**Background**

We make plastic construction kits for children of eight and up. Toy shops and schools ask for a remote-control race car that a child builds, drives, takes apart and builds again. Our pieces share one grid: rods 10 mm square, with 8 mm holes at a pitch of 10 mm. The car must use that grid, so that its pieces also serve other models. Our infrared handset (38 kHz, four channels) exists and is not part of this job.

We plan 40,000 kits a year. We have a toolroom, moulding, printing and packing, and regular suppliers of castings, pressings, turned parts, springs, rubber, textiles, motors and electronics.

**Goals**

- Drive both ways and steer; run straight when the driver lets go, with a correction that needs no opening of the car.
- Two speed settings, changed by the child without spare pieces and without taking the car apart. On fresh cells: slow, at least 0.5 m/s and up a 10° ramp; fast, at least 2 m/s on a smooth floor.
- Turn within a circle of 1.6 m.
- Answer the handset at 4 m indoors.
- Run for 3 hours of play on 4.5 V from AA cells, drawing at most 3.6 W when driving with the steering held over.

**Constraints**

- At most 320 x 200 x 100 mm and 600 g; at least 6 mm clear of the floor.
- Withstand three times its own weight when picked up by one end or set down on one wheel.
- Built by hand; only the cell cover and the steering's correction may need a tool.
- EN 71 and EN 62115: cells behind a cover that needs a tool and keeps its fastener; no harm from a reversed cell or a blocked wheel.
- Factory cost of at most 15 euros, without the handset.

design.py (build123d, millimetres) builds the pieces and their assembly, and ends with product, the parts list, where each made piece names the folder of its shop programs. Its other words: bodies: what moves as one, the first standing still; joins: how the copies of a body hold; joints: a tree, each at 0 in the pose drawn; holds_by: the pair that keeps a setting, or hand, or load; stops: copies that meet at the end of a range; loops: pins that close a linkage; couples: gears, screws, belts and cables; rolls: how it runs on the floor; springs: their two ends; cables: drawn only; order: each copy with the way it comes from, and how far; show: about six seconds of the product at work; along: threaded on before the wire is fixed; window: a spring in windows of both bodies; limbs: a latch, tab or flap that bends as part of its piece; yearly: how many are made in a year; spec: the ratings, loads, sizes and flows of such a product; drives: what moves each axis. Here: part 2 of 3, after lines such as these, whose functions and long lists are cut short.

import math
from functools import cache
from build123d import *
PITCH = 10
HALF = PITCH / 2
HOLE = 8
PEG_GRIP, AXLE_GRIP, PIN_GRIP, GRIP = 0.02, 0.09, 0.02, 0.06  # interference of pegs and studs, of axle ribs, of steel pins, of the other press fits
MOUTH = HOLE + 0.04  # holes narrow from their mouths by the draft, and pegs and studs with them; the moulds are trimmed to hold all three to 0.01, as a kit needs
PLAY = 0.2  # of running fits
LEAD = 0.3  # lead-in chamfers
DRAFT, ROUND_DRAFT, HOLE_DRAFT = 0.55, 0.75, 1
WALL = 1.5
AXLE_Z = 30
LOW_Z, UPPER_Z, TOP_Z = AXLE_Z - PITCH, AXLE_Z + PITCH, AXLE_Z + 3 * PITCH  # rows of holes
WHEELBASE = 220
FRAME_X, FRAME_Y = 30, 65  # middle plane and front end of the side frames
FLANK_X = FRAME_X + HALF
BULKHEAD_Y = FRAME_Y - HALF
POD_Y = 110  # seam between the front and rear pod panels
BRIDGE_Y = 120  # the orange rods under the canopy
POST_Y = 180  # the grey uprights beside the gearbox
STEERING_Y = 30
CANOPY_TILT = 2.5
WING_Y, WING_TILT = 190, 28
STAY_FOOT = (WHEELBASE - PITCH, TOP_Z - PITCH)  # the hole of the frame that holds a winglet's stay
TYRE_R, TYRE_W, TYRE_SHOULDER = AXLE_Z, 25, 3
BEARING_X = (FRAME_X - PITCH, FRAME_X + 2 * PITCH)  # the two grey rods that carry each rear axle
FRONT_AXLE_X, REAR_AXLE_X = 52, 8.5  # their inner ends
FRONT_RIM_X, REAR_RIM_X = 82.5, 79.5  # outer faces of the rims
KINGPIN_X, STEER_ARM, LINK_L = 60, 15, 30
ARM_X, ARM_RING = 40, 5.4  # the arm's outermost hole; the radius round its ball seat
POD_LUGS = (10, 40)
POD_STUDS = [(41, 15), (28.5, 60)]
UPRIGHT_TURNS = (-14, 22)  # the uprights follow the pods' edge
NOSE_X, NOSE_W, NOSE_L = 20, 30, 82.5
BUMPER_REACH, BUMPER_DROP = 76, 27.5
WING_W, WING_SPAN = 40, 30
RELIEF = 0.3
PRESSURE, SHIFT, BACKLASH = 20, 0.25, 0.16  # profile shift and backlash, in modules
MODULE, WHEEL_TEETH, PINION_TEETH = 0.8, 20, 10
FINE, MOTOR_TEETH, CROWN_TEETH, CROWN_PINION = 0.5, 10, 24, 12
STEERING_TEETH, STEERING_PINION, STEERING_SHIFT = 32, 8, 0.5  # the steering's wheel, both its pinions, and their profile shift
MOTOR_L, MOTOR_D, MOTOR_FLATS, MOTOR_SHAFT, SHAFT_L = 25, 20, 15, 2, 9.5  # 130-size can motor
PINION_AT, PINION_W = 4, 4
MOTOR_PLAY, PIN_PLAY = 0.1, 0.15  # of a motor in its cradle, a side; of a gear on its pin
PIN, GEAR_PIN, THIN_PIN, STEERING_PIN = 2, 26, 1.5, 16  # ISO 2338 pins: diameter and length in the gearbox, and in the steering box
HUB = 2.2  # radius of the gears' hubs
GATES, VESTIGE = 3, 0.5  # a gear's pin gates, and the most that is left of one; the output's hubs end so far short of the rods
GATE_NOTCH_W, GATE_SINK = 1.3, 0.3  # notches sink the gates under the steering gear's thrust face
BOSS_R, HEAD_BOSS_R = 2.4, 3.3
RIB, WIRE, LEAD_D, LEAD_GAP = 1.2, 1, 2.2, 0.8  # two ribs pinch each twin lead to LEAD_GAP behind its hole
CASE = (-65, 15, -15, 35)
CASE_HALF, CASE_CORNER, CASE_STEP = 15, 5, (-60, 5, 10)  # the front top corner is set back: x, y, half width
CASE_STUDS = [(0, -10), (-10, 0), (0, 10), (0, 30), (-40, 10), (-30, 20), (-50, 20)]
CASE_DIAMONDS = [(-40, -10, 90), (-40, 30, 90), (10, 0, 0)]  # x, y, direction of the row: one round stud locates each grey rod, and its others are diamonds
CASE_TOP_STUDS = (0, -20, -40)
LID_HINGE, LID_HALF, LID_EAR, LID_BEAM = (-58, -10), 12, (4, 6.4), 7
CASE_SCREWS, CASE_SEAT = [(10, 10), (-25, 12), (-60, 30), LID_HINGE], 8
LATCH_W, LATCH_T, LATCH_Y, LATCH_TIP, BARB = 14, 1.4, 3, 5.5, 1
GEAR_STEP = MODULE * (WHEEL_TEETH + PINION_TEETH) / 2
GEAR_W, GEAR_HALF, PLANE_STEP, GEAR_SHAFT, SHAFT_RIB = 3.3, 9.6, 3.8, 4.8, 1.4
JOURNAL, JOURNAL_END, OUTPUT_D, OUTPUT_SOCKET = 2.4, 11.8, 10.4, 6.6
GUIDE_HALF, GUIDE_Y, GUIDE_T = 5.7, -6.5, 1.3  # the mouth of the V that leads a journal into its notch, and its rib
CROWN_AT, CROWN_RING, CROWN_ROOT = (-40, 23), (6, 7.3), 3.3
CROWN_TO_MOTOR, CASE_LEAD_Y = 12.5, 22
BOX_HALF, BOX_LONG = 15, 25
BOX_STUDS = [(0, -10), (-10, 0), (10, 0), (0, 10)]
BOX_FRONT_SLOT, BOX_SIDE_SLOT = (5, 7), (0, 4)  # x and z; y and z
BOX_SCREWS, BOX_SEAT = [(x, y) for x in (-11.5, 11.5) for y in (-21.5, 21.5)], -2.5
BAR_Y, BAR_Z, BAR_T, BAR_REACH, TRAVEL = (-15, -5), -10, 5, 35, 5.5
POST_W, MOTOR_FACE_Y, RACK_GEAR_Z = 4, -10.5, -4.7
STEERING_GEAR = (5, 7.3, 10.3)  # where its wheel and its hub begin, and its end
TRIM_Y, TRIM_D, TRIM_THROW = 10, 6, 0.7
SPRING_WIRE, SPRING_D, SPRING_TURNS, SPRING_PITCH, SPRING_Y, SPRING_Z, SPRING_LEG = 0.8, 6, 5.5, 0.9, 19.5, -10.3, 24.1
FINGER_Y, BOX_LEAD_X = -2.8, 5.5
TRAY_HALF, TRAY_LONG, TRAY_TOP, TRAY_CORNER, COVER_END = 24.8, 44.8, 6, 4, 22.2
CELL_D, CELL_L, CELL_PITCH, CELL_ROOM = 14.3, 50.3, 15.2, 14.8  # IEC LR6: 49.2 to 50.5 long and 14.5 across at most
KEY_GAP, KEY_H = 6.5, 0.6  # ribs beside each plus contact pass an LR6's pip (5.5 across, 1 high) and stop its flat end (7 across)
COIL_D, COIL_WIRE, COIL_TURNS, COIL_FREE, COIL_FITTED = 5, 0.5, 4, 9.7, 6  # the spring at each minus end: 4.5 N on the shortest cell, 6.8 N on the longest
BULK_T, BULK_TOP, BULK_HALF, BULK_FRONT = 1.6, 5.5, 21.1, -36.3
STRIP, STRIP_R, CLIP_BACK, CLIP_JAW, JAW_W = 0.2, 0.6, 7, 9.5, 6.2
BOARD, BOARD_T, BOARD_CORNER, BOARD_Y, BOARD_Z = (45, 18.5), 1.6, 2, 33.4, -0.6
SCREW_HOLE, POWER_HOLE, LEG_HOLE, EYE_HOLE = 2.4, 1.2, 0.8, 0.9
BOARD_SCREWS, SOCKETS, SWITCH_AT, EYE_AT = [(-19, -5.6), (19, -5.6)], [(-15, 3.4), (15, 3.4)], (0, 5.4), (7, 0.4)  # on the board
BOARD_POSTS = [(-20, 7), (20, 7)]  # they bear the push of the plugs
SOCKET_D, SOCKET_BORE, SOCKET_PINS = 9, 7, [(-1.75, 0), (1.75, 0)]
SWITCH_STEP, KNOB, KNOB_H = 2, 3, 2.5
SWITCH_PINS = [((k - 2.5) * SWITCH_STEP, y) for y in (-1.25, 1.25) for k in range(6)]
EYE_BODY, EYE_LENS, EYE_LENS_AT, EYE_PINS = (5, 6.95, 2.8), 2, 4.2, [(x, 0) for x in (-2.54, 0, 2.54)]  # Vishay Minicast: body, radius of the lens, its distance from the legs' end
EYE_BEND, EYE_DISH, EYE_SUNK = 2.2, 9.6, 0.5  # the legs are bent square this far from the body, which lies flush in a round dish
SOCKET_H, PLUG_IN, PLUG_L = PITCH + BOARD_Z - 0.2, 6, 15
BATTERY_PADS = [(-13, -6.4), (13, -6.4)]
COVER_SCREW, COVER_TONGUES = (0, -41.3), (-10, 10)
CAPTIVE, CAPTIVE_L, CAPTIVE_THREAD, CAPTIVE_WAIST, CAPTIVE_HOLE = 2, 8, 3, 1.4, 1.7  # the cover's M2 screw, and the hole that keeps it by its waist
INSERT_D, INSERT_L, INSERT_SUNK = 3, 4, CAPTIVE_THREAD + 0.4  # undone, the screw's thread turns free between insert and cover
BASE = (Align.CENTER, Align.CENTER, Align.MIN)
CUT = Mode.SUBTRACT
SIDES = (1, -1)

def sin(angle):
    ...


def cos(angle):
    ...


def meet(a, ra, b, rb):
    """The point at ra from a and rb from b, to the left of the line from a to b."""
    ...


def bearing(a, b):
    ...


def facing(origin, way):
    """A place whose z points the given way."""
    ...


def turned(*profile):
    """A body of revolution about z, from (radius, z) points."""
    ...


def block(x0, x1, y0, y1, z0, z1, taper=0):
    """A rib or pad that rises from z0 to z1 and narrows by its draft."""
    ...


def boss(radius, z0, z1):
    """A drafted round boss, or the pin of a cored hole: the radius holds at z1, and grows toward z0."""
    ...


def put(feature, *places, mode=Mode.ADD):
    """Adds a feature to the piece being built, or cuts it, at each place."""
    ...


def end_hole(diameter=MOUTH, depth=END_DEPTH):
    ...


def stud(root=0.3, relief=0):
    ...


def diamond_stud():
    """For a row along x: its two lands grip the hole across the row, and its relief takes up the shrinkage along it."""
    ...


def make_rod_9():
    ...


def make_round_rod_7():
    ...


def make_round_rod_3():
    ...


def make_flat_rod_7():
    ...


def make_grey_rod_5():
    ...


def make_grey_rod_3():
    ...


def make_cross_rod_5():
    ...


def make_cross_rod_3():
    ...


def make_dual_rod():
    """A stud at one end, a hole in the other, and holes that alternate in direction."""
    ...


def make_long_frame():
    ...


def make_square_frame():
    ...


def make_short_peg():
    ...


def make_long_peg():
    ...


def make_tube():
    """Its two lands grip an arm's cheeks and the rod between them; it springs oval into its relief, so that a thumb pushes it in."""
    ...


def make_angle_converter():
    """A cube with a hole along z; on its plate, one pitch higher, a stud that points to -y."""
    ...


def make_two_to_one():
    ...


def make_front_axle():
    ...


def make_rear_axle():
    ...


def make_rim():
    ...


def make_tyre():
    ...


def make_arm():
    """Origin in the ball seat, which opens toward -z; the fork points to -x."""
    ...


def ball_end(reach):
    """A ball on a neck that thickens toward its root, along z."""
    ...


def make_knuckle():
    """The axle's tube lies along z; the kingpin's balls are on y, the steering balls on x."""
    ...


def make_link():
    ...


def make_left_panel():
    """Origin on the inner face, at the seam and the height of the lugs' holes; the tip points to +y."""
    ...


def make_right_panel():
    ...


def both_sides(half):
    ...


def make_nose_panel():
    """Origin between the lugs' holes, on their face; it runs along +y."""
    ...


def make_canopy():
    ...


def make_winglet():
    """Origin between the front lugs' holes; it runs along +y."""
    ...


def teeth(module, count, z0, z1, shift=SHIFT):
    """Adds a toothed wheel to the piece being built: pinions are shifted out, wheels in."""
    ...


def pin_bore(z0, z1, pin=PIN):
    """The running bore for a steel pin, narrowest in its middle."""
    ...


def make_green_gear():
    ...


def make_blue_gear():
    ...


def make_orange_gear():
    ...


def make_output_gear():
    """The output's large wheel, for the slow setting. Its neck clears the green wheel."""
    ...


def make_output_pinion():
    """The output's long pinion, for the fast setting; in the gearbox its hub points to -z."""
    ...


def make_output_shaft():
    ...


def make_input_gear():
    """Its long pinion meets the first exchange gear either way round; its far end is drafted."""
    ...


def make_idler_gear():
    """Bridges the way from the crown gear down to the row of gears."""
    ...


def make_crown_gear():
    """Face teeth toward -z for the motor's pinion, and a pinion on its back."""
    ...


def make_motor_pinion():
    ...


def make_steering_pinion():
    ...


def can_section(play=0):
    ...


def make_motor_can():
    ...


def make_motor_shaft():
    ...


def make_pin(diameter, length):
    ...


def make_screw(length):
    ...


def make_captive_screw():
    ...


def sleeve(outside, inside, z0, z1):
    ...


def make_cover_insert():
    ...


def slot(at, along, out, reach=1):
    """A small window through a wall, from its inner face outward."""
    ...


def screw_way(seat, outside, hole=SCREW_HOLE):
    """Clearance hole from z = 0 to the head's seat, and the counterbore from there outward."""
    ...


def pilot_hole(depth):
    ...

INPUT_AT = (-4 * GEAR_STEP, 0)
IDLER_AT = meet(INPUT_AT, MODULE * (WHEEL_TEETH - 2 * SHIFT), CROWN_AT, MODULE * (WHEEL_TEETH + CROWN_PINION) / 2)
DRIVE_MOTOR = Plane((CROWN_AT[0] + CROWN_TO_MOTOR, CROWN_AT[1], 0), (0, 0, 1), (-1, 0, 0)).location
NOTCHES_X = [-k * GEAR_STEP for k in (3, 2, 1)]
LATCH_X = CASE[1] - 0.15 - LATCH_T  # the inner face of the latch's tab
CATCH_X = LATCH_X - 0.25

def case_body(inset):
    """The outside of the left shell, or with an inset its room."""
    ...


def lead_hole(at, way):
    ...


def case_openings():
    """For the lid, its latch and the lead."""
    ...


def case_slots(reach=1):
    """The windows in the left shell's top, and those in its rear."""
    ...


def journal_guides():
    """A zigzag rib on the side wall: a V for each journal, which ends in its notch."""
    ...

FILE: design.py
def case_shell(screw_side):
    """The left shell with pilot holes; or, before mirroring, the right one with the screws' heads."""
    x0, x1, _, y1 = CASE
    inner, motor_x, motor_y = CASE_HALF - WALL / 2, DRIVE_MOTOR.position.X, CROWN_AT[1]
    pins = [INPUT_AT, IDLER_AT, CROWN_AT]
    with BuildPart() as fittings:
        for x in (motor_x + 8.5, motor_x + 20):  # motor cradles
            add(block(x - 0.7, x + 0.7, motor_y - 9.5, y1, inner, 2, DRAFT))
        add(block(motor_x - 1.4, motor_x - MOTOR_PLAY, motor_y - 4, motor_y + 4, inner, 5, DRAFT))
        add(block(motor_x + MOTOR_L + MOTOR_PLAY, motor_x + MOTOR_L + 1.4, motor_y - 4, motor_y + 4, inner, 5.6, DRAFT))
        extrude(can_section(MOTOR_PLAY).moved(DRIVE_MOTOR), amount=MOTOR_L, dir=(1, 0, 0), mode=CUT)
        put(boss(BOSS_R, inner, 0), *CASE_SCREWS)
        put(boss(BOSS_R - 0.2, inner, GEAR_HALF + 0.15), *pins)
        if screw_side:
            put(boss(HEAD_BOSS_R, inner, CASE_SEAT - 1.3), *CASE_SCREWS)
        (rear_x, rear_y), (front_x, front_y) = CASE_SCREWS[0], CASE_SCREWS[2]
        add(block(rear_x, x1, rear_y - 2, rear_y + 2, inner, 0, DRAFT))
        add(block(x0, front_x + 2, front_y - 2, y1, inner, 0, DRAFT))
        add(journal_guides())
        add(block(CATCH_X - 1.5, CATCH_X + 0.1, LID_HINGE[1] + 0.5, LATCH_Y + 0.1, inner, 0, DRAFT))  # the latch's catch
        add(block(CATCH_X - 0.5, x1 - WALL + 0.2, LID_HINGE[1] + 0.6, LATCH_Y, inner, LATCH_W / 2 + 0.3, DRAFT))
        add(block(x0 + WALL - 0.2, x0 + WALL + RIB, CASE_LEAD_Y - 2.5, CASE_LEAD_Y + 2.5, inner, LEAD_GAP / 2, DRAFT))
        add(case_body(WALL / 3), mode=Mode.INTERSECT)
    with BuildPart() as shell:
        add(case_body(0))
        add(case_body(WALL), mode=CUT)
        add(case_openings(), mode=CUT)
        add(fittings.part)
        put(stud(), *[(x, y, CASE_HALF) for x, y in CASE_STUDS])
        put(diamond_stud(), *[Pos(x, y, CASE_HALF) * Rot(0, 0, turn) for x, y, turn in CASE_DIAMONDS])
        put(stud(), *[facing((x, y1, 0), (0, 1, 0)) for x in CASE_TOP_STUDS])
        split(bisect_by=Plane.XY)
        if not screw_side:
            add([window for face in case_slots() for window in face], mode=CUT)
        with Locations(*pins):
            if screw_side:
                add(boss(PIN / 2 + 0.05, 0, GEAR_PIN / 2 + 0.1), mode=CUT)
            else:
                Cylinder((PIN - PIN_GRIP) / 2, GEAR_PIN / 2 + 0.1, align=BASE, mode=CUT)
        Cylinder(OUTPUT_D / 2 + 0.1, CASE_HALF + 1, align=BASE, mode=CUT)
        put(screw_way(CASE_SEAT, CASE_HALF) if screw_side else pilot_hole(CASE_HALF - WALL), *CASE_SCREWS, mode=CUT)
    return shell.part


def make_gearbox_left():
    return case_shell(False)


def make_gearbox_right():
    with BuildPart() as shell:
        add(mirror(case_shell(True), about=Plane.XY, mode=Mode.PRIVATE))
    return shell.part


def make_gearbox_lid():
    """In the gearbox's coordinates. Two beams run from hinge to latch; their fingers hold the exchange gears' journals in their notches."""
    _, x1, y0, _ = CASE
    (hinge_x, hinge_y), tab, hold = LID_HINGE, LATCH_X, -(JOURNAL + PLAY) / 2
    beam_y = y0 + 1 + LID_BEAM
    span, middle = x1 - CASE_CORNER - hinge_x, ((x1 - CASE_CORNER + hinge_x) / 2, hinge_y)
    with BuildPart() as ear:
        with BuildSketch():
            Circle(CASE_CORNER - 0.6)
            Rectangle(CASE_CORNER - 0.6, CASE_CORNER - 1, align=(Align.MIN, Align.MAX))
            Circle(BOSS_R + 0.2, mode=CUT)
        extrude(amount=HALF, both=True)
        thick = (LID_EAR[1] - LID_EAR[0]) / 2
        put(block(-HALF, HALF, -thick, thick, -CASE_CORNER, CASE_CORNER, 1), Rot(-90, 0, 0), mode=Mode.INTERSECT)
    with BuildPart() as latch:
        with BuildSketch():
            Polygon((tab - 0.15, hinge_y - 1), (tab + LATCH_T + 0.1, hinge_y - 0.5), (tab + LATCH_T + 0.1, hinge_y), (tab + LATCH_T - 0.05, LATCH_TIP),
                    (tab + 0.2, LATCH_TIP), (CATCH_X - BARB, LATCH_Y + 0.4), (CATCH_X - BARB, LATCH_Y), (tab, LATCH_Y), align=None)
        extrude(amount=LATCH_W / 2, both=True, taper=DRAFT)
    with BuildPart() as beam:
        with BuildSketch():
            fingers = [(x + dx, y) for x in NOTCHES_X for dx, y in ((1 - GUIDE_HALF, beam_y), (-0.8, hold), (0.8, hold), (GUIDE_HALF - 1, beam_y))]
            Polygon((hinge_x + 4.2, y0 + 1), (hinge_x + 4.4, beam_y), *fingers, (x1 - CASE_CORNER + 0.8, beam_y), (x1 - CASE_CORNER + 1, y0 + 1), align=None)
        extrude(amount=1, both=True)
        put(block(hinge_x, x1, -0.7, 0.7, 0, -y0, DRAFT), Pos(0, y0 + 1) * Rot(-90, 0, 0), mode=Mode.INTERSECT)
    with BuildPart() as lid:
        with BuildSketch():
            with Locations(middle):
                SlotCenterToCenter(span, 2 * CASE_CORNER)
                SlotCenterToCenter(span, 2 * (CASE_CORNER - WALL), mode=CUT)
                Rectangle(2 * span, PITCH + 2, align=(Align.CENTER, Align.MIN), mode=CUT)
        extrude(amount=LID_HALF - 0.1, both=True)
        for side in SIDES:
            put(ear.part, (hinge_x, hinge_y, side * sum(LID_EAR) / 2))
            put(block(hinge_x + 2.8, -2 * GEAR_STEP, -0.7, 0.7, 0, 3.4, DRAFT), Pos(0, y0 + 1, side * sum(LID_EAR) / 2) * Rot(-90, 0, 0))
            put(beam.part, (0, 0, side * (JOURNAL_END - 1.1)))
        add(latch.part)
    return lid.part


# ---- Steering box
STEERING_MOTOR_Z = RACK_GEAR_Z + FINE * (STEERING_TEETH + STEERING_PINION) / 2 + MOTOR_PLAY / 2
STEERING_MOTOR = Plane((0, MOTOR_FACE_Y, STEERING_MOTOR_Z), (1, 0, 0), (0, -1, 0)).location
FINGER_D = SPRING_D - SPRING_WIRE
BOX_FLOOR = WALL - BOX_HALF
MOTOR_SEAT = STEERING_MOTOR_Z - MOTOR_FLATS / 2 - MOTOR_PLAY
COIL_TOP = SPRING_Z + (SPRING_TURNS - 0.25) * SPRING_PITCH + SPRING_WIRE / 2  # where the spring passes under its keeper


def box_body(inset, side):
    with BuildPart() as body:
        with BuildSketch(Plane((0, 0, 0), (1, 0, 0), (0, 0, side))):
            if inset:
                Rectangle(2 * (BOX_HALF - inset), 2 * (BOX_LONG - inset))
            else:
                RectangleRounded(2 * BOX_HALF, 2 * BOX_LONG, 0.9)
        extrude(amount=BOX_HALF - inset, taper=DRAFT)
        if not inset:
            fillet(body.edges().group_by(Axis.Z)[-1 if side > 0 else 0], 0.6)
    return body.part


def corner_bosses(root):
    for x, y in BOX_SCREWS:
        dx, dy = math.copysign(1, x), math.copysign(1, y)
        add(block(x - dx * 3.2, x + dx * 2.8, y - dy * 3.2, y + dy * 2.8, root, 0, DRAFT))


def base_openings():
    """For the lead and the bar."""
    slots = [block(side * 13, side * 16, BAR_Y[0] - 0.25, BAR_Y[1] + 0.25, 0, BAR_Z - BAR_T / 2 - 0.1, DRAFT) for side in SIDES]
    return [lead_hole((BOX_LEAD_X, BOX_LONG, 0), (0, -1, 0)), *slots]


def top_openings():
    """For the lead and the base's front studs."""
    notches = [facing((side * PITCH, -BOX_LONG, 0), (0, 1, 0)) * boss(HOLE / 2 + 0.12, -1, WALL + 0.1) for side in SIDES]
    return [base_openings()[0], *notches]


def box_slots(reach=1):
    """The windows in the top's front, and those in its left and right side."""
    (x, front_z), (y, side_z) = BOX_FRONT_SLOT, BOX_SIDE_SLOT
    return [[slot((side * x, -BOX_LONG, front_z), (1, 0, 0), (0, -1, 0), reach) for side in SIDES],
            *[[slot((side * BOX_HALF, y, side_z), (0, 1, 0), (side, 0, 0), reach)] for side in SIDES]]


def lead_rib(root):
    add(block(BOX_LEAD_X - 2, BOX_LEAD_X + 3.5, BOX_LONG - WALL - RIB, BOX_LONG - WALL + 0.1, root, math.copysign(LEAD_GAP / 2, root), DRAFT))


def make_steering_base():
    root, seat, ledge = BOX_FLOOR - 0.5, MOTOR_SEAT, SPRING_Z - SPRING_WIRE / 2 - 0.05
    with BuildPart() as base:
        add(box_body(0, -1))
        add(box_body(WALL, -1), mode=CUT)
        for side in SIDES:  # cradle for the motor's rear
            add(block(side * 5.6, side * (BOX_HALF - 1), 11.3, 12.7, root, -0.5, DRAFT))
        extrude(can_section(MOTOR_PLAY).moved(STEERING_MOTOR), amount=MOTOR_L, dir=(0, 1, 0), mode=CUT)
        corner_bosses(root)
        add(block(-POST_W / 2, POST_W / 2, MOTOR_FACE_Y, MOTOR_FACE_Y + 3, root, seat, DRAFT))  # stops the bar, carries pin and motor
        add(block(-2.2, 2.2, 1 - BOX_LONG, -21.2, root, seat, DRAFT))
        put(boss(FINGER_D / 2 - 0.15, root, COIL_TOP + 0.1), (0, SPRING_Y))  # the spring's post, and the ledge that it lies on
        add(block(-0.7, 0.7, SPRING_Y, BOX_LONG - 1, root, ledge, DRAFT))
        add(block(-SPRING_D / 2 - 0.7, SPRING_D / 2 + 0.7, SPRING_Y - 0.7, SPRING_Y + 0.7, root, ledge, DRAFT))
        put(boss(1.2, -BOX_HALF, COIL_TOP - 1.3), (0, SPRING_Y), mode=CUT)
        put(stud(), *[facing((x, y, -BOX_HALF), (0, 0, -1)) for x, y in BOX_STUDS])
        put(stud(WALL), *[facing((side * PITCH, -BOX_LONG, 0), (0, -1, 0)) for side in SIDES])
        put(turned((0, -2 * PITCH), (TRIM_D / 2 + 0.06, -2 * PITCH), (TRIM_D / 2, -BOX_HALF - 0.8), (TRIM_D / 2, BOX_FLOOR - 0.3), (TRIM_D / 2 + 0.3, BOX_FLOOR), (0, BOX_FLOOR)), (0, TRIM_Y), mode=CUT)
        add(base_openings(), mode=CUT)
        lead_rib(root)
        with Locations(facing((0, -BOX_LONG, RACK_GEAR_Z), (0, 1, 0))):
            Cylinder((THIN_PIN - PIN_GRIP) / 2, STEERING_PIN + 0.6, align=BASE, mode=CUT)
        put(screw_way(BOX_SEAT, -BOX_HALF), *BOX_SCREWS, mode=CUT)
    return base.part


def make_steering_top():
    root = 0.5 - BOX_FLOOR
    with BuildPart() as top:
        add(box_body(0, 1))
        add(box_body(WALL, 1), mode=CUT)
        for y in (MOTOR_FACE_Y + 4, MOTOR_FACE_Y + 20):  # motor cradles
            add(block(1 - BOX_HALF, BOX_HALF - 1, y - 0.7, y + 0.7, root, STEERING_MOTOR_Z + 0.5, DRAFT))
        extrude(can_section(MOTOR_PLAY).moved(STEERING_MOTOR), amount=MOTOR_L, dir=(0, 1, 0), mode=CUT)
        for side in SIDES:
            for y in (MOTOR_FACE_Y - 1.35 - MOTOR_PLAY, MOTOR_FACE_Y + MOTOR_L + MOTOR_PLAY):
                add(block(side * 7, side * (BOX_HALF - 1), y, y + 1.35, root, 2, DRAFT))
            add(block(side * (BOX_HALF - WALL), side * (BOX_HALF - 0.1), BAR_Y[0] - 0.1, BAR_Y[1] + 0.1, 0, BAR_Z + BAR_T / 2 + 0.15, DRAFT))  # shuts the bar's slot
        add(block(-0.7, 0.7, SPRING_Y - 2.5, BOX_LONG - WALL - 0.1, root, COIL_TOP + 0.25, DRAFT))  # keeps the spring on its post
        add(block(-0.6, 0.6, SPRING_Y, BOX_LONG - 1, root, 0, DRAFT))
        corner_bosses(root)
        front, *others = [(x, y, BOX_HALF) for x, y in BOX_STUDS]
        put(stud(), *others)
        put(diamond_stud(), Pos(front) * Rot(0, 0, 90))  # in the orange rod, which the round rear stud locates
        add(top_openings(), mode=CUT)
        add([window for face in box_slots() for window in face], mode=CUT)
        lead_rib(root)
        put(pilot_hole(11.5), *BOX_SCREWS, mode=CUT)
    return top.part


def make_steering_bar():
    """About its middle plane, in the steering box's x and y."""
    (front, rear), h, step = BAR_Y, BAR_T / 2, math.pi * FINE
    datum, finger = RACK_GEAR_Z - BAR_Z - FINE * (STEERING_PINION / 2 + STEERING_SHIFT), MOTOR_SEAT - BAR_Z - 0.3
    tooth = lambda z: (step / 2 - BACKLASH * FINE) / 2 - (z - datum) * math.tan(math.radians(PRESSURE))
    with BuildPart() as bar:
        with BuildSketch():
            crank = BOX_HALF + TRAVEL + 0.5
            Polygon(*both_sides([(crank, front), (crank + 3, front + HALF), (BAR_REACH, front + HALF), (BAR_REACH, rear)]), align=None)
            with Locations((0, MOTOR_FACE_Y + 1.5)):
                Rectangle(POST_W + 2 * TRAVEL - 0.04, 3.4, mode=CUT)
        extrude(amount=h, both=True)
        for side in SIDES:
            add(block(side * 9.5, side * (crank - 1), front + WALL, rear - WALL, -h, h - WALL, 2), mode=CUT)
            add(block(side * (crank + 0.5), side * (BAR_REACH - WALL), front + HALF + WALL, rear - WALL, -h, h - WALL, 2), mode=CUT)
        put(ball_end(HALF), *[Pos(side * (KINGPIN_X - LINK_L), front + HALF) * Rot(90, 0, 0) for side in SIDES])
        add(block(-FINGER_D / 2 - 0.4, FINGER_D / 2 + 0.4, rear - 1, FINGER_Y + FINGER_D / 2 + 0.4, -h, -1))
        put(boss(FINGER_D / 2 - 0.06, -1, finger), (0, FINGER_Y + 0.1))  # lies between the spring's legs, and ends too near the motor for one to pass
        add(block(-1.8, 1.8, rear - 0.5, FINGER_Y - 0.9, -1, h, DRAFT))
        put(boss(1.2, -h, finger - RIB), (0, FINGER_Y + 0.1), mode=CUT)
        with BuildSketch(Plane.XZ.offset(-front)):
            with GridLocations(step, 0, 10, 1):
                Polygon(*both_sides([(tooth(h), h), (tooth(datum + FINE), datum + FINE)]), align=None)
        extrude(amount=front - MOTOR_FACE_Y + 0.4)
    return bar.part


def make_steering_gear():
    """Its pinion runs on the bar's rack."""
    wheel, hub, end = STEERING_GEAR
    with BuildPart() as gear:
        teeth(FINE, STEERING_PINION, 0, wheel, STEERING_SHIFT)
        teeth(FINE, STEERING_TEETH, wheel, hub, STEERING_SHIFT)
        add(boss(HUB, hub, end))
        pin_bore(0, end, THIN_PIN)
        with PolarLocations(0, GATES):
            add(block(0, 2 * HUB, -GATE_NOTCH_W / 2, GATE_NOTCH_W / 2, end - GATE_SINK, end + 1, -HOLE_DRAFT), mode=CUT)
    return gear.part


def make_trim_screw():
    """A slotted head, tight in the floor, with an eccentric pin between the spring's legs. Origin on the floor."""
    r, head, top = (TRIM_D + GRIP) / 2, -WALL - 4, MOTOR_SEAT - BOX_FLOOR - 0.1
    with BuildPart() as screw:
        add(turned((0, head), (r - LEAD, head), (r, head + LEAD), (r, 0), (r + 1.2, 0), (r + 1.2, RIB), (0, RIB)))
        put(turned((0, RIB), (FINGER_D / 2 + 0.02, RIB), (FINGER_D / 2 - 0.08, top), (0, top)), (0, TRIM_THROW))
        put(boss(1.2, top, head + 2.8), (0, TRIM_THROW), mode=CUT)
        add(block(-0.55, 0.55, -r - 1, r + 1, head, head + 1.5), mode=CUT)
    return screw.part


def make_centring_spring():
    """A hairpin: a coil about z, and two legs toward -y."""
    r, rise = SPRING_D / 2, SPRING_TURNS * SPRING_PITCH
    with BuildPart() as spring:
        with BuildLine() as path:
            Line((r, -SPRING_LEG, 0), (r, 0, 0))
            Helix(SPRING_PITCH, rise, r)
            Line((-r, 0, rise), (-r, -SPRING_LEG, rise))
        with BuildSketch(Plane((r, -SPRING_LEG, 0), z_dir=(0, 1, 0))):
            Circle(SPRING_WIRE / 2)
        sweep(path=path.wire())
    return spring.part


# ---- Battery box
TRAY_FLOOR = WALL - PITCH
CELL_Z = TRAY_FLOOR + CELL_D / 2
CONTACT_FACE = BULK_T / 2 + STRIP
BULK_REAR = BULK_FRONT + 2 * CONTACT_FACE + COIL_FITTED + CELL_L
BRIDGE_JAWS, END_JAWS = [-CELL_PITCH / 2, CELL_PITCH / 2], [0]
# Each cell's place: on the contact at its minus end, with z toward its plus end
BAYS = [facing((x, BULK_FRONT + CONTACT_FACE, CELL_Z), (0, 1, 0)) if x else facing((x, BULK_REAR - CONTACT_FACE, CELL_Z), (0, -1, 0)) for x in (-CELL_PITCH, 0, CELL_PITCH)]
SADDLES = (BULK_FRONT + 15, BULK_REAR - 15)


def on_board(points):
    return [(x, BOARD_Y + y) for x, y in points]


def tray_body(inset, y0, y1, side):
    """The part of the battery box under or over its seam, between y0 and y1."""
    with BuildPart() as body:
        with BuildSketch(Plane((0, 0, TRAY_TOP), (1, 0, 0), (0, 0, side))):
            RectangleRounded(2 * (TRAY_HALF - inset), 2 * (TRAY_LONG - inset), TRAY_CORNER - inset)
        extrude(amount=PITCH - side * TRAY_TOP - inset, taper=DRAFT)
        fillet(body.edges().group_by(Axis.Z)[-1 if side > 0 else 0], 2 - inset)
        if side > 0:
            add(block(-2 * TRAY_HALF, 2 * TRAY_HALF, y0 + inset, y1 - inset, TRAY_TOP, 2 * PITCH, DRAFT), mode=Mode.INTERSECT)
    return body.part


def make_battery_tray():
    root, front = TRAY_FLOOR - 0.5, -TRAY_LONG
    with BuildPart() as bulkhead:
        add(block(-BULK_HALF, BULK_HALF, -BULK_T / 2 - 0.15, BULK_T / 2 + 0.15, root, BULK_TOP, DRAFT))
        fillet(bulkhead.edges().group_by(Axis.Z)[-1].filter_by(Axis.X), STRIP_R + 0.05)
    with BuildPart() as saddle:
        add(block(-BULK_HALF + 0.6, BULK_HALF - 0.6, -0.65, 0.65, root, CELL_Z - 2, DRAFT))
        with Locations(*[facing((x, 0, CELL_Z), (0, 1, 0)) for x in (-CELL_PITCH, 0, CELL_PITCH)]):
            Cylinder(CELL_D / 2 + 0.1, PITCH, mode=CUT)
    with BuildPart() as tray:
        add(tray_body(0, front, TRAY_LONG, -1))
        add(tray_body(WALL, front, TRAY_LONG, -1), mode=CUT)
        put(bulkhead.part, (0, BULK_FRONT), (0, BULK_REAR))
        put(saddle.part, *[(0, y) for y in SADDLES])
        for bay in BAYS:  # the ribs that keep a reversed cell off the plus contact, and the signs in the floor
            x, way = bay.position.X, round(bay.z_axis.direction.Y)
            minus, plus = (BULK_FRONT, BULK_REAR)[::way]
            for side in SIDES:
                add(block(x + side * (KEY_GAP / 2 - 0.07), x + side * (KEY_GAP / 2 + RIB), plus, plus - way * (CONTACT_FACE + KEY_H + 0.07), root, BULK_TOP - 1, DRAFT))
            put(block(-2.5, 2.5, -0.5, 0.5, TRAY_FLOOR, TRAY_FLOOR - RELIEF), Pos(x, minus + way * PITCH), Pos(x, plus - way * PITCH), Pos(x, plus - way * PITCH) * Rot(0, 0, 90), mode=CUT)
        for side in SIDES:  # peg holes in the front end, cored out from below
            add(block(side * 4.8, side * 15.2, front + 1, front + 6, root, HALF + 0.2, DRAFT))
            add(block(side * 6.2, side * 13.8, front + WALL, front + 4.6, -PITCH, -HALF - 0.2, 2), mode=CUT)
        put(boss(INSERT_D / 2 + RIB, root, TRAY_TOP), COVER_SCREW)
        put(boss(HEAD_BOSS_R - 0.1, root, BOARD_Z), *on_board(BOARD_SCREWS))
        put(block(-0.7, 0.7, -1.2, 2, root, BOARD_Z, DRAFT), *[(x, TRAY_LONG - 2.5) for x in (-20, -9, 9, 20)])  # under the board's rear edge
        put(stud(0.8), *[facing((side * (FRAME_X - HALF), y, 0), (side, 0, 0)) for side in SIDES for y in (-PITCH, PITCH)])
        put(end_hole(MOUTH, HALF), *[facing((side * PITCH, front, 0), (0, -1, 0)) for side in SIDES], mode=CUT)
        r, seat = INSERT_D / 2, TRAY_TOP - INSERT_SUNK
        put(turned((0, TRAY_TOP), (r + 0.25, TRAY_TOP), (r + 0.2, seat + 0.2), (r, seat), (r, seat - INSERT_L), (r - 0.2, seat - INSERT_L), (r - 0.3, TRAY_FLOOR), (0, TRAY_FLOOR)), COVER_SCREW, mode=CUT)
        put(boss(SOCKET_D / 2 + 0.15, -PITCH, TRAY_FLOOR), *on_board(SOCKETS), mode=CUT)
        width, length, _ = EYE_BODY
        eye = on_board([(EYE_AT[0], EYE_AT[1] - EYE_BEND - length / 2)])
        put(block(-width / 2 - PLAY, width / 2 + PLAY, -length / 2 - PLAY, length / 2 + PLAY, -PITCH, TRAY_FLOOR), *eye, mode=CUT)
        put(turned((0, -PITCH), (EYE_DISH / 2 + EYE_SUNK, -PITCH), (EYE_DISH / 2, EYE_SUNK - PITCH), (0, EYE_SUNK - PITCH)), *eye, mode=CUT)
        put(screw_way(-WALL, -PITCH - BOARD_Z), *[(x, y, BOARD_Z) for x, y in on_board(BOARD_SCREWS)], mode=CUT)
    return tray.part

def make_battery_cover():
    ceiling = PITCH - WALL + 0.5
    with BuildPart() as cover:
        add(tray_body(0, -2 * TRAY_LONG, COVER_END, 1))
        add(tray_body(WALL, -2 * TRAY_LONG, COVER_END, 1), mode=CUT)
        for y in SADDLES:  # keep the cells in their saddles
            add(block(1 - TRAY_HALF, TRAY_HALF - 1, y - 0.55, y + 0.55, ceiling, TRAY_FLOOR + CELL_ROOM))
        put(block(-3.3, 3.3, -2.7, 3.2, ceiling, TRAY_TOP), COVER_SCREW)
        put(block(-3, 3, -1, WALL, TRAY_TOP, TRAY_TOP + 1.2), *[(x, COVER_END) for x in COVER_TONGUES])
        put(screw_way(WALL, PITCH, CAPTIVE_HOLE), (*COVER_SCREW, TRAY_TOP), mode=CUT)
    return cover.part


def make_receiver_cap():
    ceiling, seat = PITCH - WALL + 0.5, BOARD_Z + BOARD_T
    switch, half = on_board([SWITCH_AT])[0], KNOB / 2 + 0.3
    with BuildPart() as cap:
        add(tray_body(0, COVER_END + 0.1, 2 * TRAY_LONG, 1))
        add(tray_body(WALL, COVER_END + 0.1, 2 * TRAY_LONG, 1), mode=CUT)
        put(boss(BOSS_R, ceiling, seat), *on_board(BOARD_SCREWS))
        put(boss(1.1, ceiling, seat), *on_board(BOARD_POSTS))
        put(pilot_hole(7.5), *[(x, y, seat) for x, y in on_board(BOARD_SCREWS)], mode=CUT)
        put(block(-3.2, 3.2, -1, 2, TRAY_TOP, TRAY_TOP + 1.3), *[(x, COVER_END) for x in COVER_TONGUES], mode=CUT)
        put(block(-2 * SWITCH_STEP - half, 2 * SWITCH_STEP + half, -half, half, PITCH, TRAY_TOP, 2), switch, mode=CUT)
        put(block(-0.3, 0.3, -half - 2.8, -half - 0.8, PITCH, PITCH - RELIEF), *[(switch[0] + k * SWITCH_STEP, switch[1]) for k in range(-2, 3)], mode=CUT)  # ticks: off and four channels
    return cap.part


def contact(jaws):
    """A clip over a bulkhead, whose top is at z = 0: a back plate, and toward +y a jaw for each cell, which lies flat on the bulkhead."""
    flat, outer = BULK_T / 2 - STRIP_R, STRIP_R + STRIP
    with BuildPart() as clip:
        for x in jaws:
            with BuildSketch(Plane.YZ.offset(x)):
                with BuildLine():
                    ends = []
                    for r in (STRIP_R, outer):
                        back, bend = CenterArc((-flat, -STRIP_R), r, 180, -90), CenterArc((flat, -STRIP_R), r, 90, -90)
                        Line(back @ 1, bend @ 0)
                        ends.append([Line(back @ 0, (-flat - r, -STRIP_R - 1)) @ 1, PolarLine(bend @ 1, CLIP_JAW, -90) @ 1])
                    for a, b in zip(*ends):
                        Line(a, b)
                make_face()
            extrude(amount=JAW_W / 2, both=True)
        reach = jaws[-1] + JAW_W / 2
        add(block(-reach, reach, -flat - outer, -flat - STRIP_R, -STRIP_R - 1, -STRIP_R - CLIP_BACK))
    return clip.part


def make_bridge_contact():
    return contact(BRIDGE_JAWS)


def make_end_contact():
    return contact(END_JAWS)


def make_cell_spring():
    return sleeve(COIL_D, COIL_D - 2 * COIL_WIRE, 0, COIL_FITTED)


def make_cell():
    r = CELL_D / 2
    return turned((0, 0), (r - 0.4, 0), (r, 0.5), (r, CELL_L - 1.7), (r - 0.4, CELL_L - 1.2), (2.55, CELL_L - 1.2), (2.55, CELL_L), (0, CELL_L))


def about(centre, points):
    return [(centre[0] + x, centre[1] + y) for x, y in points]


def make_receiver_board():
    with BuildPart() as board:
        with BuildSketch():
            RectangleRounded(*BOARD, BOARD_CORNER)
            with Locations(*BOARD_SCREWS):
                Circle(SCREW_HOLE / 2, mode=CUT)
            with Locations(*about(SWITCH_AT, SWITCH_PINS)):
                Circle(LEG_HOLE / 2, mode=CUT)
            with Locations(*about(EYE_AT, EYE_PINS)):
                Circle(EYE_HOLE / 2, mode=CUT)
            with Locations(*BATTERY_PADS, *[pin for socket in SOCKETS for pin in about(socket, SOCKET_PINS)]):
                Circle(POWER_HOLE / 2, mode=CUT)
        extrude(amount=BOARD_T)
    return board.part


def legs(points, diameter, top):
    put(turned((0, -BOARD_T - 1), (diameter / 2, -BOARD_T - 1), (diameter / 2, top), (0, top)), *points)


def plug_nose(diameter):
    """Round with one flat, the key."""
    with BuildSketch() as nose:
        Circle(diameter / 2)
        with Locations((0, diameter / 2 - 0.8)):
            Rectangle(PITCH, PITCH, align=(Align.CENTER, Align.MIN), mode=CUT)
    return nose.sketch


def make_socket():
    with BuildPart() as socket:
        Cylinder(SOCKET_D / 2, SOCKET_H, align=BASE)
        extrude(plug_nose(SOCKET_BORE).moved(Pos(0, 0, SOCKET_H)), amount=-PLUG_IN - 0.2, mode=CUT)
        legs(SOCKET_PINS, 1, SOCKET_H - 1.5)
    return socket.part


def make_plug():
    with BuildPart() as plug:
        add(turned((0, 0), (4.3, 0), (4.3, 10), (3.6, 11), (2.6, 11), (2.2, PLUG_L), (0, PLUG_L)))
        extrude(plug_nose(SOCKET_BORE + GRIP), amount=-PLUG_IN)
        put(block(-0.5, 0.5, -0.5, 0.5, -PLUG_IN, -1), *SOCKET_PINS, mode=CUT)
    return plug.part


def make_switch_body():
    reach, half = 2 * SWITCH_STEP, KNOB / 2
    with BuildPart() as body:
        add(block(-reach - 4.5, reach + 4.5, -3, 3, 0, 5))
        add(block(-reach - half - 1, reach + half + 1, -half - 0.8, half + 0.8, 1.5, 4.4), mode=CUT)
        add(block(-reach - half - 0.2, reach + half + 0.2, -half - 0.05, half + 0.05, 4, 5), mode=CUT)
        legs(SWITCH_PINS, 0.6, 0.5)
    return body.part


def make_switch_slider():
    half = KNOB / 2
    with BuildPart() as slider:
        add(block(-half - 1, half + 1, -half - 0.75, half + 0.75, 1.53, 4.37))
        add(block(-half, half, -half, half, 4, PITCH - BOARD_Z - BOARD_T + KNOB_H))
    return slider.part


def make_infrared_eye():
    """The package looks sideways from its legs, so they are bent: it lies toward -y and looks along z. Origin on the board, at the middle leg."""
    (width, length, thick), face = EYE_BODY, PITCH + BOARD_Z - EYE_SUNK
    knee = face - thick / 2
    with BuildPart() as eye:
        with Locations((0, -EYE_BEND - EYE_LENS_AT, face)):
            Sphere(EYE_LENS, 0, 90, align=(Align.CENTER, Align.CENTER, Align.MIN))
        add(block(-width / 2, width / 2, -EYE_BEND - length, -EYE_BEND, face - thick, face))
        legs(EYE_PINS, 0.7, knee + 0.15)
        for x, _ in EYE_PINS:
            add(block(x - 0.25, x + 0.25, -EYE_BEND - 0.5, 0, knee - 0.15, knee + 0.15))
    return eye.part


# ---- Where the kit's pieces stand
X, Y, Z = Vector(1, 0, 0), Vector(0, 1, 0), Vector(0, 0, 1)


def lay(origin, along, holes):
    """The place of a rod: its middle, the way it runs, and the way of its holes."""
    return Plane(origin, along, holes).location


def hand(side):
    """The number of the left or right copy of a pair."""
    return 1 if side > 0 else 2


BRIDGE = Pos(0, BRIDGE_Y, TOP_Z) * Rot(CANOPY_TILT, 0, 0)
NOSE_Y = BULKHEAD_Y - HALF
SQUARE_Y = FRAME_Y + 12.5 * PITCH
INNER_X = BEARING_X[0]
WING_LUG = (WING_Y + WING_SPAN * cos(WING_TILT), TOP_Z + WING_SPAN * sin(WING_TILT))
STAY_TOP = meet(WING_LUG, PITCH, STAY_FOOT, 2 * PITCH)
STAY_WAY = Vector(0, STAY_TOP[0] - STAY_FOOT[0], STAY_TOP[1] - STAY_FOOT[1]).normalized()
CLASP_WAY = Vector(0, WING_LUG[0] - STAY_TOP[0], WING_LUG[1] - STAY_TOP[1]).normalized()
ARMS = [(side, level) for side in SIDES for level in (-1, 1)]
TUBES = [(n + 1, side * x, level) for n, (side, level) in enumerate(ARMS) for x in (ARM_X - 2 * PITCH, ARM_X)]
RIMS = [facing((side * x, y, AXLE_Z), X * side) for x, y in ((FRONT_RIM_X, 0), (REAR_RIM_X, WHEELBASE)) for side in SIDES]

# The pods' quarters: side, -1 in front or 1 behind, upper panel, lower panel
QUARTERS = [(1, -1, "Right panel-1", "Left panel-3"), (1, 1, "Left panel-1", "Smoked right panel-1"),
            (-1, -1, "Left panel-2", "Right panel-3"), (-1, 1, "Right panel-2", "Smoked left panel-1")]


def pod(side, up):
    return lay((side * FLANK_X, POD_Y, UPPER_Z + up * 2 * PITCH), X * side, Z * up)


def upright(side, end):
    (x, y), turn = POD_STUDS[end < 0], UPRIGHT_TURNS[end < 0]
    return lay((side * (FLANK_X + x), POD_Y + end * y, UPPER_Z), Z, (side * cos(turn), -sin(turn), 0))


# Each peg: its place, the piece it is put into first, and the piece that then goes on it
PEGS = {"Short peg": [], "Long peg": []}
for s in SIDES:
    n = hand(s)
    PEGS["Short peg"] += [(facing((s * PITCH, -HALF, z), Y), f"Rod 9-{k + 1}", f"Round rod 3-{n}") for k, z in enumerate((LOW_Z, UPPER_Z))]
    PEGS["Short peg"] += [(facing((s * NOSE_X + x, NOSE_Y, TOP_Z), Y), "Round rod 7-2", f"Nose panel-{n}") for x in (-PITCH, PITCH)]
    PEGS["Short peg"] += [(facing((s * (FRAME_X - HALF), BRIDGE_Y, TOP_Z), X), f"Long frame-{n}", "Cross rod 5-2")]
    PEGS["Short peg"] += [(BRIDGE * facing((s * PITCH, y, 2 * PITCH), Y), "Round rod 3-3", f"Canopy-{k + 1}") for k, y in enumerate((-HALF, HALF))]
    PEGS["Short peg"] += [(facing((s * (FRAME_X - HALF), POST_Y, z), X), f"Square frame-{n}", f"Grey rod 5-{n}") for z in (LOW_Z, TOP_Z)]
    PEGS["Short peg"] += [(facing((s * (FRAME_X - HALF), WHEELBASE - PITCH, AXLE_Z), X), f"Square frame-{n}", f"Grey rod 3-{n}")]
    PEGS["Short peg"] += [(facing((s * (BEARING_X[1] - HALF), WHEELBASE, LOW_Z), X), f"Cross rod 3-{n + 4}", f"Grey rod 3-{n + 2}")]
    PEGS["Short peg"] += [(facing((s * FLANK_X, WING_Y, TOP_Z), X), f"Square frame-{n}", f"Winglet-{n}")]
    PEGS["Short peg"] += [(facing((s * FLANK_X, *STAY_FOOT), X), f"Square frame-{n}", f"Flat rod 7-{n + 1}")]
    PEGS["Long peg"] += [(facing((s * PITCH, NOSE_Y, LOW_Z), Y), "Round rod 7-1", f"Dual rod-{n}")]
    PEGS["Long peg"] += [(BRIDGE * Pos(s * PITCH, 0, -HALF), "Cross rod 5-2", "Cross rod 5-3")]
    PEGS["Long peg"] += [(facing((s * FRAME_X, WHEELBASE - HALF, LOW_Z), Y), f"Square frame-{n}", f"Cross rod 3-{n + 4}")]
PEGS["Short peg"] += [(facing((side * FLANK_X, POD_Y + end * y, z), X), f"Long frame-{hand(side)}", panel)
                      for side, end, *panels in QUARTERS for panel, z in zip(panels, (TOP_Z, LOW_Z)) for y in POD_LUGS]
PEGS["Short peg"] += [(BRIDGE * Pos(0, 0, HALF), "Cross rod 5-2", "Angle converter-1")]
PEGS["Long peg"] += [(facing((0, NOSE_Y, TOP_Z), Y), "Round rod 7-2", "Cross rod 5-1")]
PEG_COPIES = [(f"{kind}-{k + 1}", host, guest) for kind, pegs in PEGS.items() for k, (_, host, guest) in enumerate(pegs)]

# ---- Where the units and their insides stand
GEARBOX = lay((0, WHEELBASE, AXLE_Z), Y, X)
STEERING = Pos(0, STEERING_Y, UPPER_Z)
BATTERY = Pos(0, POD_Y, LOW_Z) * Rot(0, 180, 0)
ON_BOARD = BATTERY * Pos(0, BOARD_Y, BOARD_Z + BOARD_T)


def behind_board(at):
    """The place of a part on the board's other side, which faces up in the car."""
    return ON_BOARD * Pos(*at, -BOARD_T) * Rot(0, 180, 0)


# The slow setting, 64 to 1. With each of the three exchange gears turned end for end, the green wheel drives the output's pinion: 16 to 1.
# From the output to the motor: gear, its place, the teeth toward the output, the teeth toward the motor
TRAIN = [("Output", (0, 0), None, WHEEL_TEETH), *[(name, (-k * GEAR_STEP, 0), PINION_TEETH, WHEEL_TEETH) for k, name in enumerate(("Green", "Blue", "Orange", "Input"), 1)],
         ("Idler", IDLER_AT, WHEEL_TEETH, WHEEL_TEETH), ("Crown", CROWN_AT, CROWN_PINION, CROWN_TEETH)]


def meshing_turn(turn, count, toward, mate_count):
    """The angle at which a gear's teeth fall into the gaps of its mate."""
    return toward + 180 - (180 - count * (toward - turn)) / mate_count


TURNS = {"Output": 0}
for (name, at, _, count), (mate, mate_at, mate_count, _) in zip(TRAIN, TRAIN[1:]):
    TURNS[mate] = meshing_turn(TURNS[name], count, bearing(at, mate_at), mate_count)
GEARS = {name: GEARBOX * Pos(*at) * Rot(0, 0, TURNS[name]) for name, at, *_ in TRAIN}
RACK_GEAR = STEERING * lay((0, MOTOR_FACE_Y - PLAY, RACK_GEAR_Z), X, -Y) * Rot(0, 0, -90)
MOTORS = [GEARBOX * DRIVE_MOTOR, STEERING * STEERING_MOTOR]
PINION_TURNS = [180 / MOTOR_TEETH + TURNS["Crown"] * CROWN_TEETH / MOTOR_TEETH, meshing_turn(-90, STEERING_TEETH, 90, STEERING_PINION)]
PINIONS = [place * Pos(0, 0, PINION_AT) * Rot(0, 0, turn) for place, turn in zip(MOTORS, PINION_TURNS)]
SPRING = STEERING * Pos(0, SPRING_Y, SPRING_Z)
CLIPS = {(x, y): BATTERY * Pos(x, y, BULK_TOP) * Rot(0, 0, 0 if y < 0 else 180)
         for x, y in ((-CELL_PITCH / 2, BULK_FRONT), (CELL_PITCH / 2, BULK_REAR), (-CELL_PITCH, BULK_REAR), (CELL_PITCH, BULK_FRONT))}
PLUGS = [behind_board(socket) * Pos(0, 0, SOCKET_H) for socket in SOCKETS]


def point(place, *local):
    return [round(v, 3) for v in (place * Pos(*local)).position]


def coil(place, radius, turns, strand, winding):
    """Points and directions along one strand of a coiled lead, about the place's z; winding is 1 for a right hand, -1 for a left."""
    rise = 2.4 * WIRE
    return [(point(place, radius * cos(a), winding * radius * sin(a), rise * a / 360 + strand * WIRE * 0.55),
             point(Location(place.position).inverse() * place, -sin(a), winding * cos(a), 0.05)) for a in range(0, int(turns * 360) + 1, 90)]


def wire(colour, *stops):
    return {"d": WIRE, "finish": f"{colour} plastic", "through": [["chassis", list(at), list(way)] for at, way in stops]}


def drive_lead(strand, colour):
    d, plug = strand * WIRE * 0.55, point(PLUGS[0], 0, 0, PLUG_L)
    return wire(colour, (point(MOTORS[0], strand * 3, 6.3, -MOTOR_L - 1.2), (-strand, -0.3, 1.3 + 0.3 * strand)), (point(GEARBOX, -10, 32 + d, 0), -Y), (point(GEARBOX, -44, 32 + d, 0), -Y),
                (point(GEARBOX, -60, CASE_LEAD_Y + d, 0), -Y), (point(GEARBOX, CASE[0], CASE_LEAD_Y + d, 0), -Y),
                *coil(lay((6, 147, 57), -Z, -Y), 7.5, 7.25, strand, 1), ((18 + d, 135, 63), (0.6, 1, 0)), ((plug[0] + d, plug[1], plug[2]), -Z))


def steering_lead(strand, colour):
    d, plug = strand * WIRE * 0.55, point(PLUGS[1], 0, 0, PLUG_L)
    return wire(colour, (point(MOTORS[1], strand * 3, 6.3, -MOTOR_L - 1.2), (1, 0.2, 0.2 - 0.2 * strand)), (point(STEERING, 7 + d, 17.1, 5.5), -Z),
                (point(STEERING, BOX_LEAD_X + d, BOX_LONG - 3.3, 0), Y), (point(STEERING, BOX_LEAD_X + d, BOX_LONG, 0), Y),
                ((16 + d, 72, 42 + d), (1, 1.5, 0)), *coil(lay((14, 101, 49), -Z, -X), 7, 10, strand, -1),
                ((-19 + d, 122, 38), Y), ((-21 + d, 137, 46), (0, 1, 1.2)), ((plug[0] - 3 + d, plug[1] - 3, plug[2] + 6.5), (0.8, 0.8, 0)), ((plug[0] + d, plug[1], plug[2]), -Z))


def cell_wires():
    """They run along the tray's floor and behind the board, and are soldered to the back plates of the end contacts."""
    plus, minus = ((*pad, BOARD_Z) for pad in on_board(BATTERY_PADS))
    back, lug = CONTACT_FACE + WIRE / 2, BULK_TOP + 0.5 - CLIP_BACK
    channel, low = (BULK_HALF + TRAY_HALF - WALL) / 2, TRAY_FLOOR + 1.5
    red = [((-CELL_PITCH, BULK_REAR + back, lug), -Z), ((-14.1, BULK_REAR + 3.4, low + 2), (1, 2, 0)), (plus, Z)]
    black = [((CELL_PITCH, BULK_FRONT - back, lug), (1, -0.1, -1.2)), ((channel - 3.4, BULK_FRONT - 2.8, low + 1.5), (1, 0, -0.4)), ((channel, BULK_FRONT + 1, low), Y),
             ((channel, BULK_REAR - 3, low), Y), ((channel - 3, BULK_REAR + 1.8, low), (-1, 0.1, 0)), ((14, BULK_REAR + 2.6, low + 1.5), (-1, 1, 1)), (minus, Z)]
    return [wire(colour, *[(point(BATTERY, *at), point(Rot(*BATTERY.orientation), *way)) for at, way in stops]) for colour, stops in (("red", red), ("black", black))]


if __name__ == "__main__":
    long_frame, square_frame, rod_9, round_7, round_3, flat_7 = make_long_frame(), make_square_frame(), make_rod_9(), make_round_rod_7(), make_round_rod_3(), make_flat_rod_7()
    cross_5, cross_3, grey_5, grey_3, dual = make_cross_rod_5(), make_cross_rod_3(), make_grey_rod_5(), make_grey_rod_3(), make_dual_rod()
    short_peg, long_peg, tube, two_to_one = make_short_peg(), make_long_peg(), make_tube(), make_two_to_one()
    arm, knuckle, link, rim, tyre, front_axle, rear_axle = make_arm(), make_knuckle(), make_link(), make_rim(), make_tyre(), make_front_axle(), make_rear_axle()
    left, right, nose, canopy, winglet = make_left_panel(), make_right_panel(), make_nose_panel(), make_canopy(), make_winglet()
    can, motor_shaft, cell_spring, cell, socket, plug = make_motor_can(), make_motor_shaft(), make_cell_spring(), make_cell(), make_socket(), make_plug()
    gear_pin, long_screw, screw, bridge_contact, end_contact = make_pin(PIN, GEAR_PIN), make_screw(16), make_screw(9.5), make_bridge_contact(), make_end_contact()
    assembly = Compound(children=[
        *[lay((s * FRAME_X, FRAME_Y + 5 * PITCH, UPPER_Z), Y, X) * long_frame for s in SIDES],  # Long frame
        *[lay((s * FRAME_X, SQUARE_Y, UPPER_Z), Y, X) * square_frame for s in SIDES],  # Square frame
        *[lay((0, 0, z), X, Y) * rod_9 for z in (LOW_Z, UPPER_Z)],  # Rod 9
        *[lay((0, BULKHEAD_Y, z), X, Y) * round_7 for z in (LOW_Z, TOP_Z)],  # Round rod 7
        *[lay((s * PITCH, -PITCH, AXLE_Z), Z, Y) * round_3 for s in SIDES],  # Round rod 3
        BRIDGE * lay((0, 0, 2 * PITCH), X, Y) * round_3,  # Round rod 3-3
        Pos(0, NOSE_Y - BUMPER_REACH, TOP_Z - BUMPER_DROP - HALF / 2) * flat_7,  # Flat rod 7-1
        *[lay(Vector(s * (FLANK_X + HALF / 2), *STAY_TOP) - STAY_WAY * 3 * PITCH, STAY_WAY, X) * flat_7 for s in SIDES],  # Flat rod 7
        lay((0, STEERING_Y, TOP_Z), Y, Z) * cross_5,  # Cross rod 5-1
        *[BRIDGE * Pos(0, 0, z) * cross_5 for z in (0, -PITCH)],  # Cross rod 5
        *[upright(side, end) * cross_3 for side, end, *_ in QUARTERS],  # Cross rod 3
        *[lay((s * FRAME_X, WHEELBASE, LOW_Z), X, Y) * cross_3 for s in SIDES],  # Cross rod 3
        *[lay((s * INNER_X, POST_Y, UPPER_Z), Z, X) * grey_5 for s in SIDES],  # Grey rod 5
        *[lay((s * INNER_X, WHEELBASE, AXLE_Z), Y, X) * grey_3 for s in SIDES],  # Grey rod 3
        *[lay((s * BEARING_X[1], WHEELBASE, AXLE_Z), Z, X) * grey_3 for s in SIDES],  # Grey rod 3
        *[lay((s * PITCH, STEERING_Y, LOW_Z), -Y, Z) * dual for s in SIDES],  # Dual rod
        BRIDGE * Pos(0, 0, PITCH) * make_angle_converter(),  # Angle converter-1
        *[lay(Vector(s * FLANK_X, *STAY_TOP) + CLASP_WAY * HALF, CLASP_WAY, X * s) * two_to_one for s in SIDES],  # Two to one
        *[place * short_peg for place, *_ in PEGS["Short peg"]],  # Short peg
        *[place * long_peg for place, *_ in PEGS["Long peg"]],  # Long peg
        *[facing((x, 0, AXLE_Z + level * PITCH), Y) * tube for _, x, level in TUBES],  # Tube
        *[lay((side * KINGPIN_X, 0, AXLE_Z + level * PITCH), X * side, Z * level) * arm for side, level in ARMS],  # Arm
        *[lay((s * KINGPIN_X, 0, AXLE_Z), Y, X * s) * knuckle for s in SIDES],  # Knuckle
        *[lay((s * (KINGPIN_X - LINK_L / 2), STEER_ARM, AXLE_Z), X, Y) * link for s in SIDES],  # Link
        *[facing((s * FRONT_AXLE_X, 0, AXLE_Z), X * s) * front_axle for s in SIDES],  # Front axle
        *[facing((s * REAR_AXLE_X, WHEELBASE, AXLE_Z), X * s) * rear_axle for s in SIDES],  # Rear axle
        *[place * rim for place in RIMS],  # Rim
        *[place * Pos(0, 0, -TYRE_W / 2) * tyre for place in RIMS],  # Tyre
        *[pod(side, up) * left for side, up in ((1, 1), (-1, 1), (1, -1))],  # Left panel
        *[pod(side, up) * right for side, up in ((1, 1), (-1, 1), (-1, -1))],  # Right panel
        pod(-1, -1) * left,  # Smoked left panel-1
        pod(1, -1) * right,  # Smoked right panel-1
        *[Pos(s * NOSE_X, NOSE_Y, TOP_Z) * Rot(0, 0, 180) * nose for s in SIDES],  # Nose panel
        *[BRIDGE * Rot(0, 0, turn) * Pos(0, HALF, 2 * PITCH) * canopy for turn in (180, 0)],  # Canopy
        *[Pos(s * (FLANK_X + WING_W / 2), WING_Y, TOP_Z) * Rot(WING_TILT, 0, 0) * winglet for s in SIDES],  # Winglet
        GEARBOX * make_gearbox_left(),  # Gearbox left-1
        GEARBOX * make_gearbox_right(),  # Gearbox right-1
        GEARBOX * make_gearbox_lid(),  # Gearbox lid-1
        GEARS["Output"] * make_output_gear(),  # Output gear-1
        GEARS["Output"] * Rot(180, 0, 0) * make_output_pinion(),  # Output pinion-1
        GEARS["Output"] * make_output_shaft(),  # Output shaft-1
        GEARS["Green"] * make_green_gear(),  # Green gear-1
        GEARS["Blue"] * make_blue_gear(),  # Blue gear-1
        GEARS["Orange"] * make_orange_gear(),  # Orange gear-1
        GEARS["Input"] * make_input_gear(),  # Input gear-1
        GEARS["Idler"] * make_idler_gear(),  # Idler gear-1
        GEARS["Crown"] * make_crown_gear(),  # Crown gear-1
        *[GEARBOX * Pos(*at, -GEAR_PIN / 2) * gear_pin for at in (INPUT_AT, IDLER_AT, CROWN_AT)],  # Gear pin
        *[GEARBOX * facing((*at, -CASE_SEAT), -Z) * long_screw for at in CASE_SCREWS],  # Long screw
        *[place * can for place in MOTORS],  # Motor can
        *[place * motor_shaft for place in MOTORS],  # Motor shaft
        PINIONS[0] * make_motor_pinion(),  # Motor pinion-1
        PINIONS[1] * make_steering_pinion(),  # Steering pinion-1
        STEERING * make_steering_base(),  # Steering base-1
        STEERING * make_steering_top(),  # Steering top-1
        STEERING * Pos(0, 0, BAR_Z) * make_steering_bar(),  # Steering bar-1
        RACK_GEAR * make_steering_gear(),  # Steering gear-1
        STEERING * facing((0, 0.5 - BOX_LONG, RACK_GEAR_Z), Y) * make_pin(THIN_PIN, STEERING_PIN),  # Steering pin-1
        STEERING * Pos(0, TRIM_Y, BOX_FLOOR) * make_trim_screw(),  # Trim screw-1
        SPRING * make_centring_spring(),  # Centring spring-1
        *[STEERING * facing((*at, BOX_SEAT), -Z) * screw for at in BOX_SCREWS],  # Screw
        BATTERY * make_battery_tray(),  # Battery tray-1
        BATTERY * make_battery_cover(),  # Battery cover-1
        BATTERY * make_receiver_cap(),  # Receiver cap-1
        *[BATTERY * facing((*at, BOARD_Z - WALL), -Z) * screw for at in on_board(BOARD_SCREWS)],  # Screw
        BATTERY * Pos(*COVER_SCREW, TRAY_TOP - INSERT_SUNK) * make_cover_insert(),  # Cover insert-1
        BATTERY * Pos(*COVER_SCREW, TRAY_TOP + WALL) * make_captive_screw(),  # Captive screw-1
        *[place * bridge_contact for place in list(CLIPS.values())[:2]],  # Bridge contact
        *[place * end_contact for place in list(CLIPS.values())[2:]],  # End contact
        *[BATTERY * bay * cell_spring for bay in BAYS],  # Cell spring
        *[BATTERY * bay * Pos(0, 0, COIL_FITTED) * cell for bay in BAYS],  # Cell
        BATTERY * Pos(0, BOARD_Y, BOARD_Z) * make_receiver_board(),  # Receiver board-1
        *[behind_board(at) * socket for at in SOCKETS],  # Socket
        *[place * plug for place in PLUGS],  # Plug
        ON_BOARD * Pos(*SWITCH_AT) * make_switch_body(),  # Channel switch-1
        ON_BOARD * Pos(*SWITCH_AT) * make_switch_slider(),  # Switch slider-1
        behind_board(EYE_AT) * make_infrared_eye(),  # Infrared eye-1
    ])

# ---- The product
BLACK, ORANGE, GREY, SMOKED = "#1d1d1f plastic", "#f24a1c plastic", "#75787c plastic", "#4a4a4e clear"
BLUE, RED, WHITE, YELLOW, GREEN = "#1668b4 plastic", "#d3202a plastic", "#f4efe6 plastic", "#e9b90f plastic", "#1d9650 plastic"
ACETAL = "acetal (POM)"
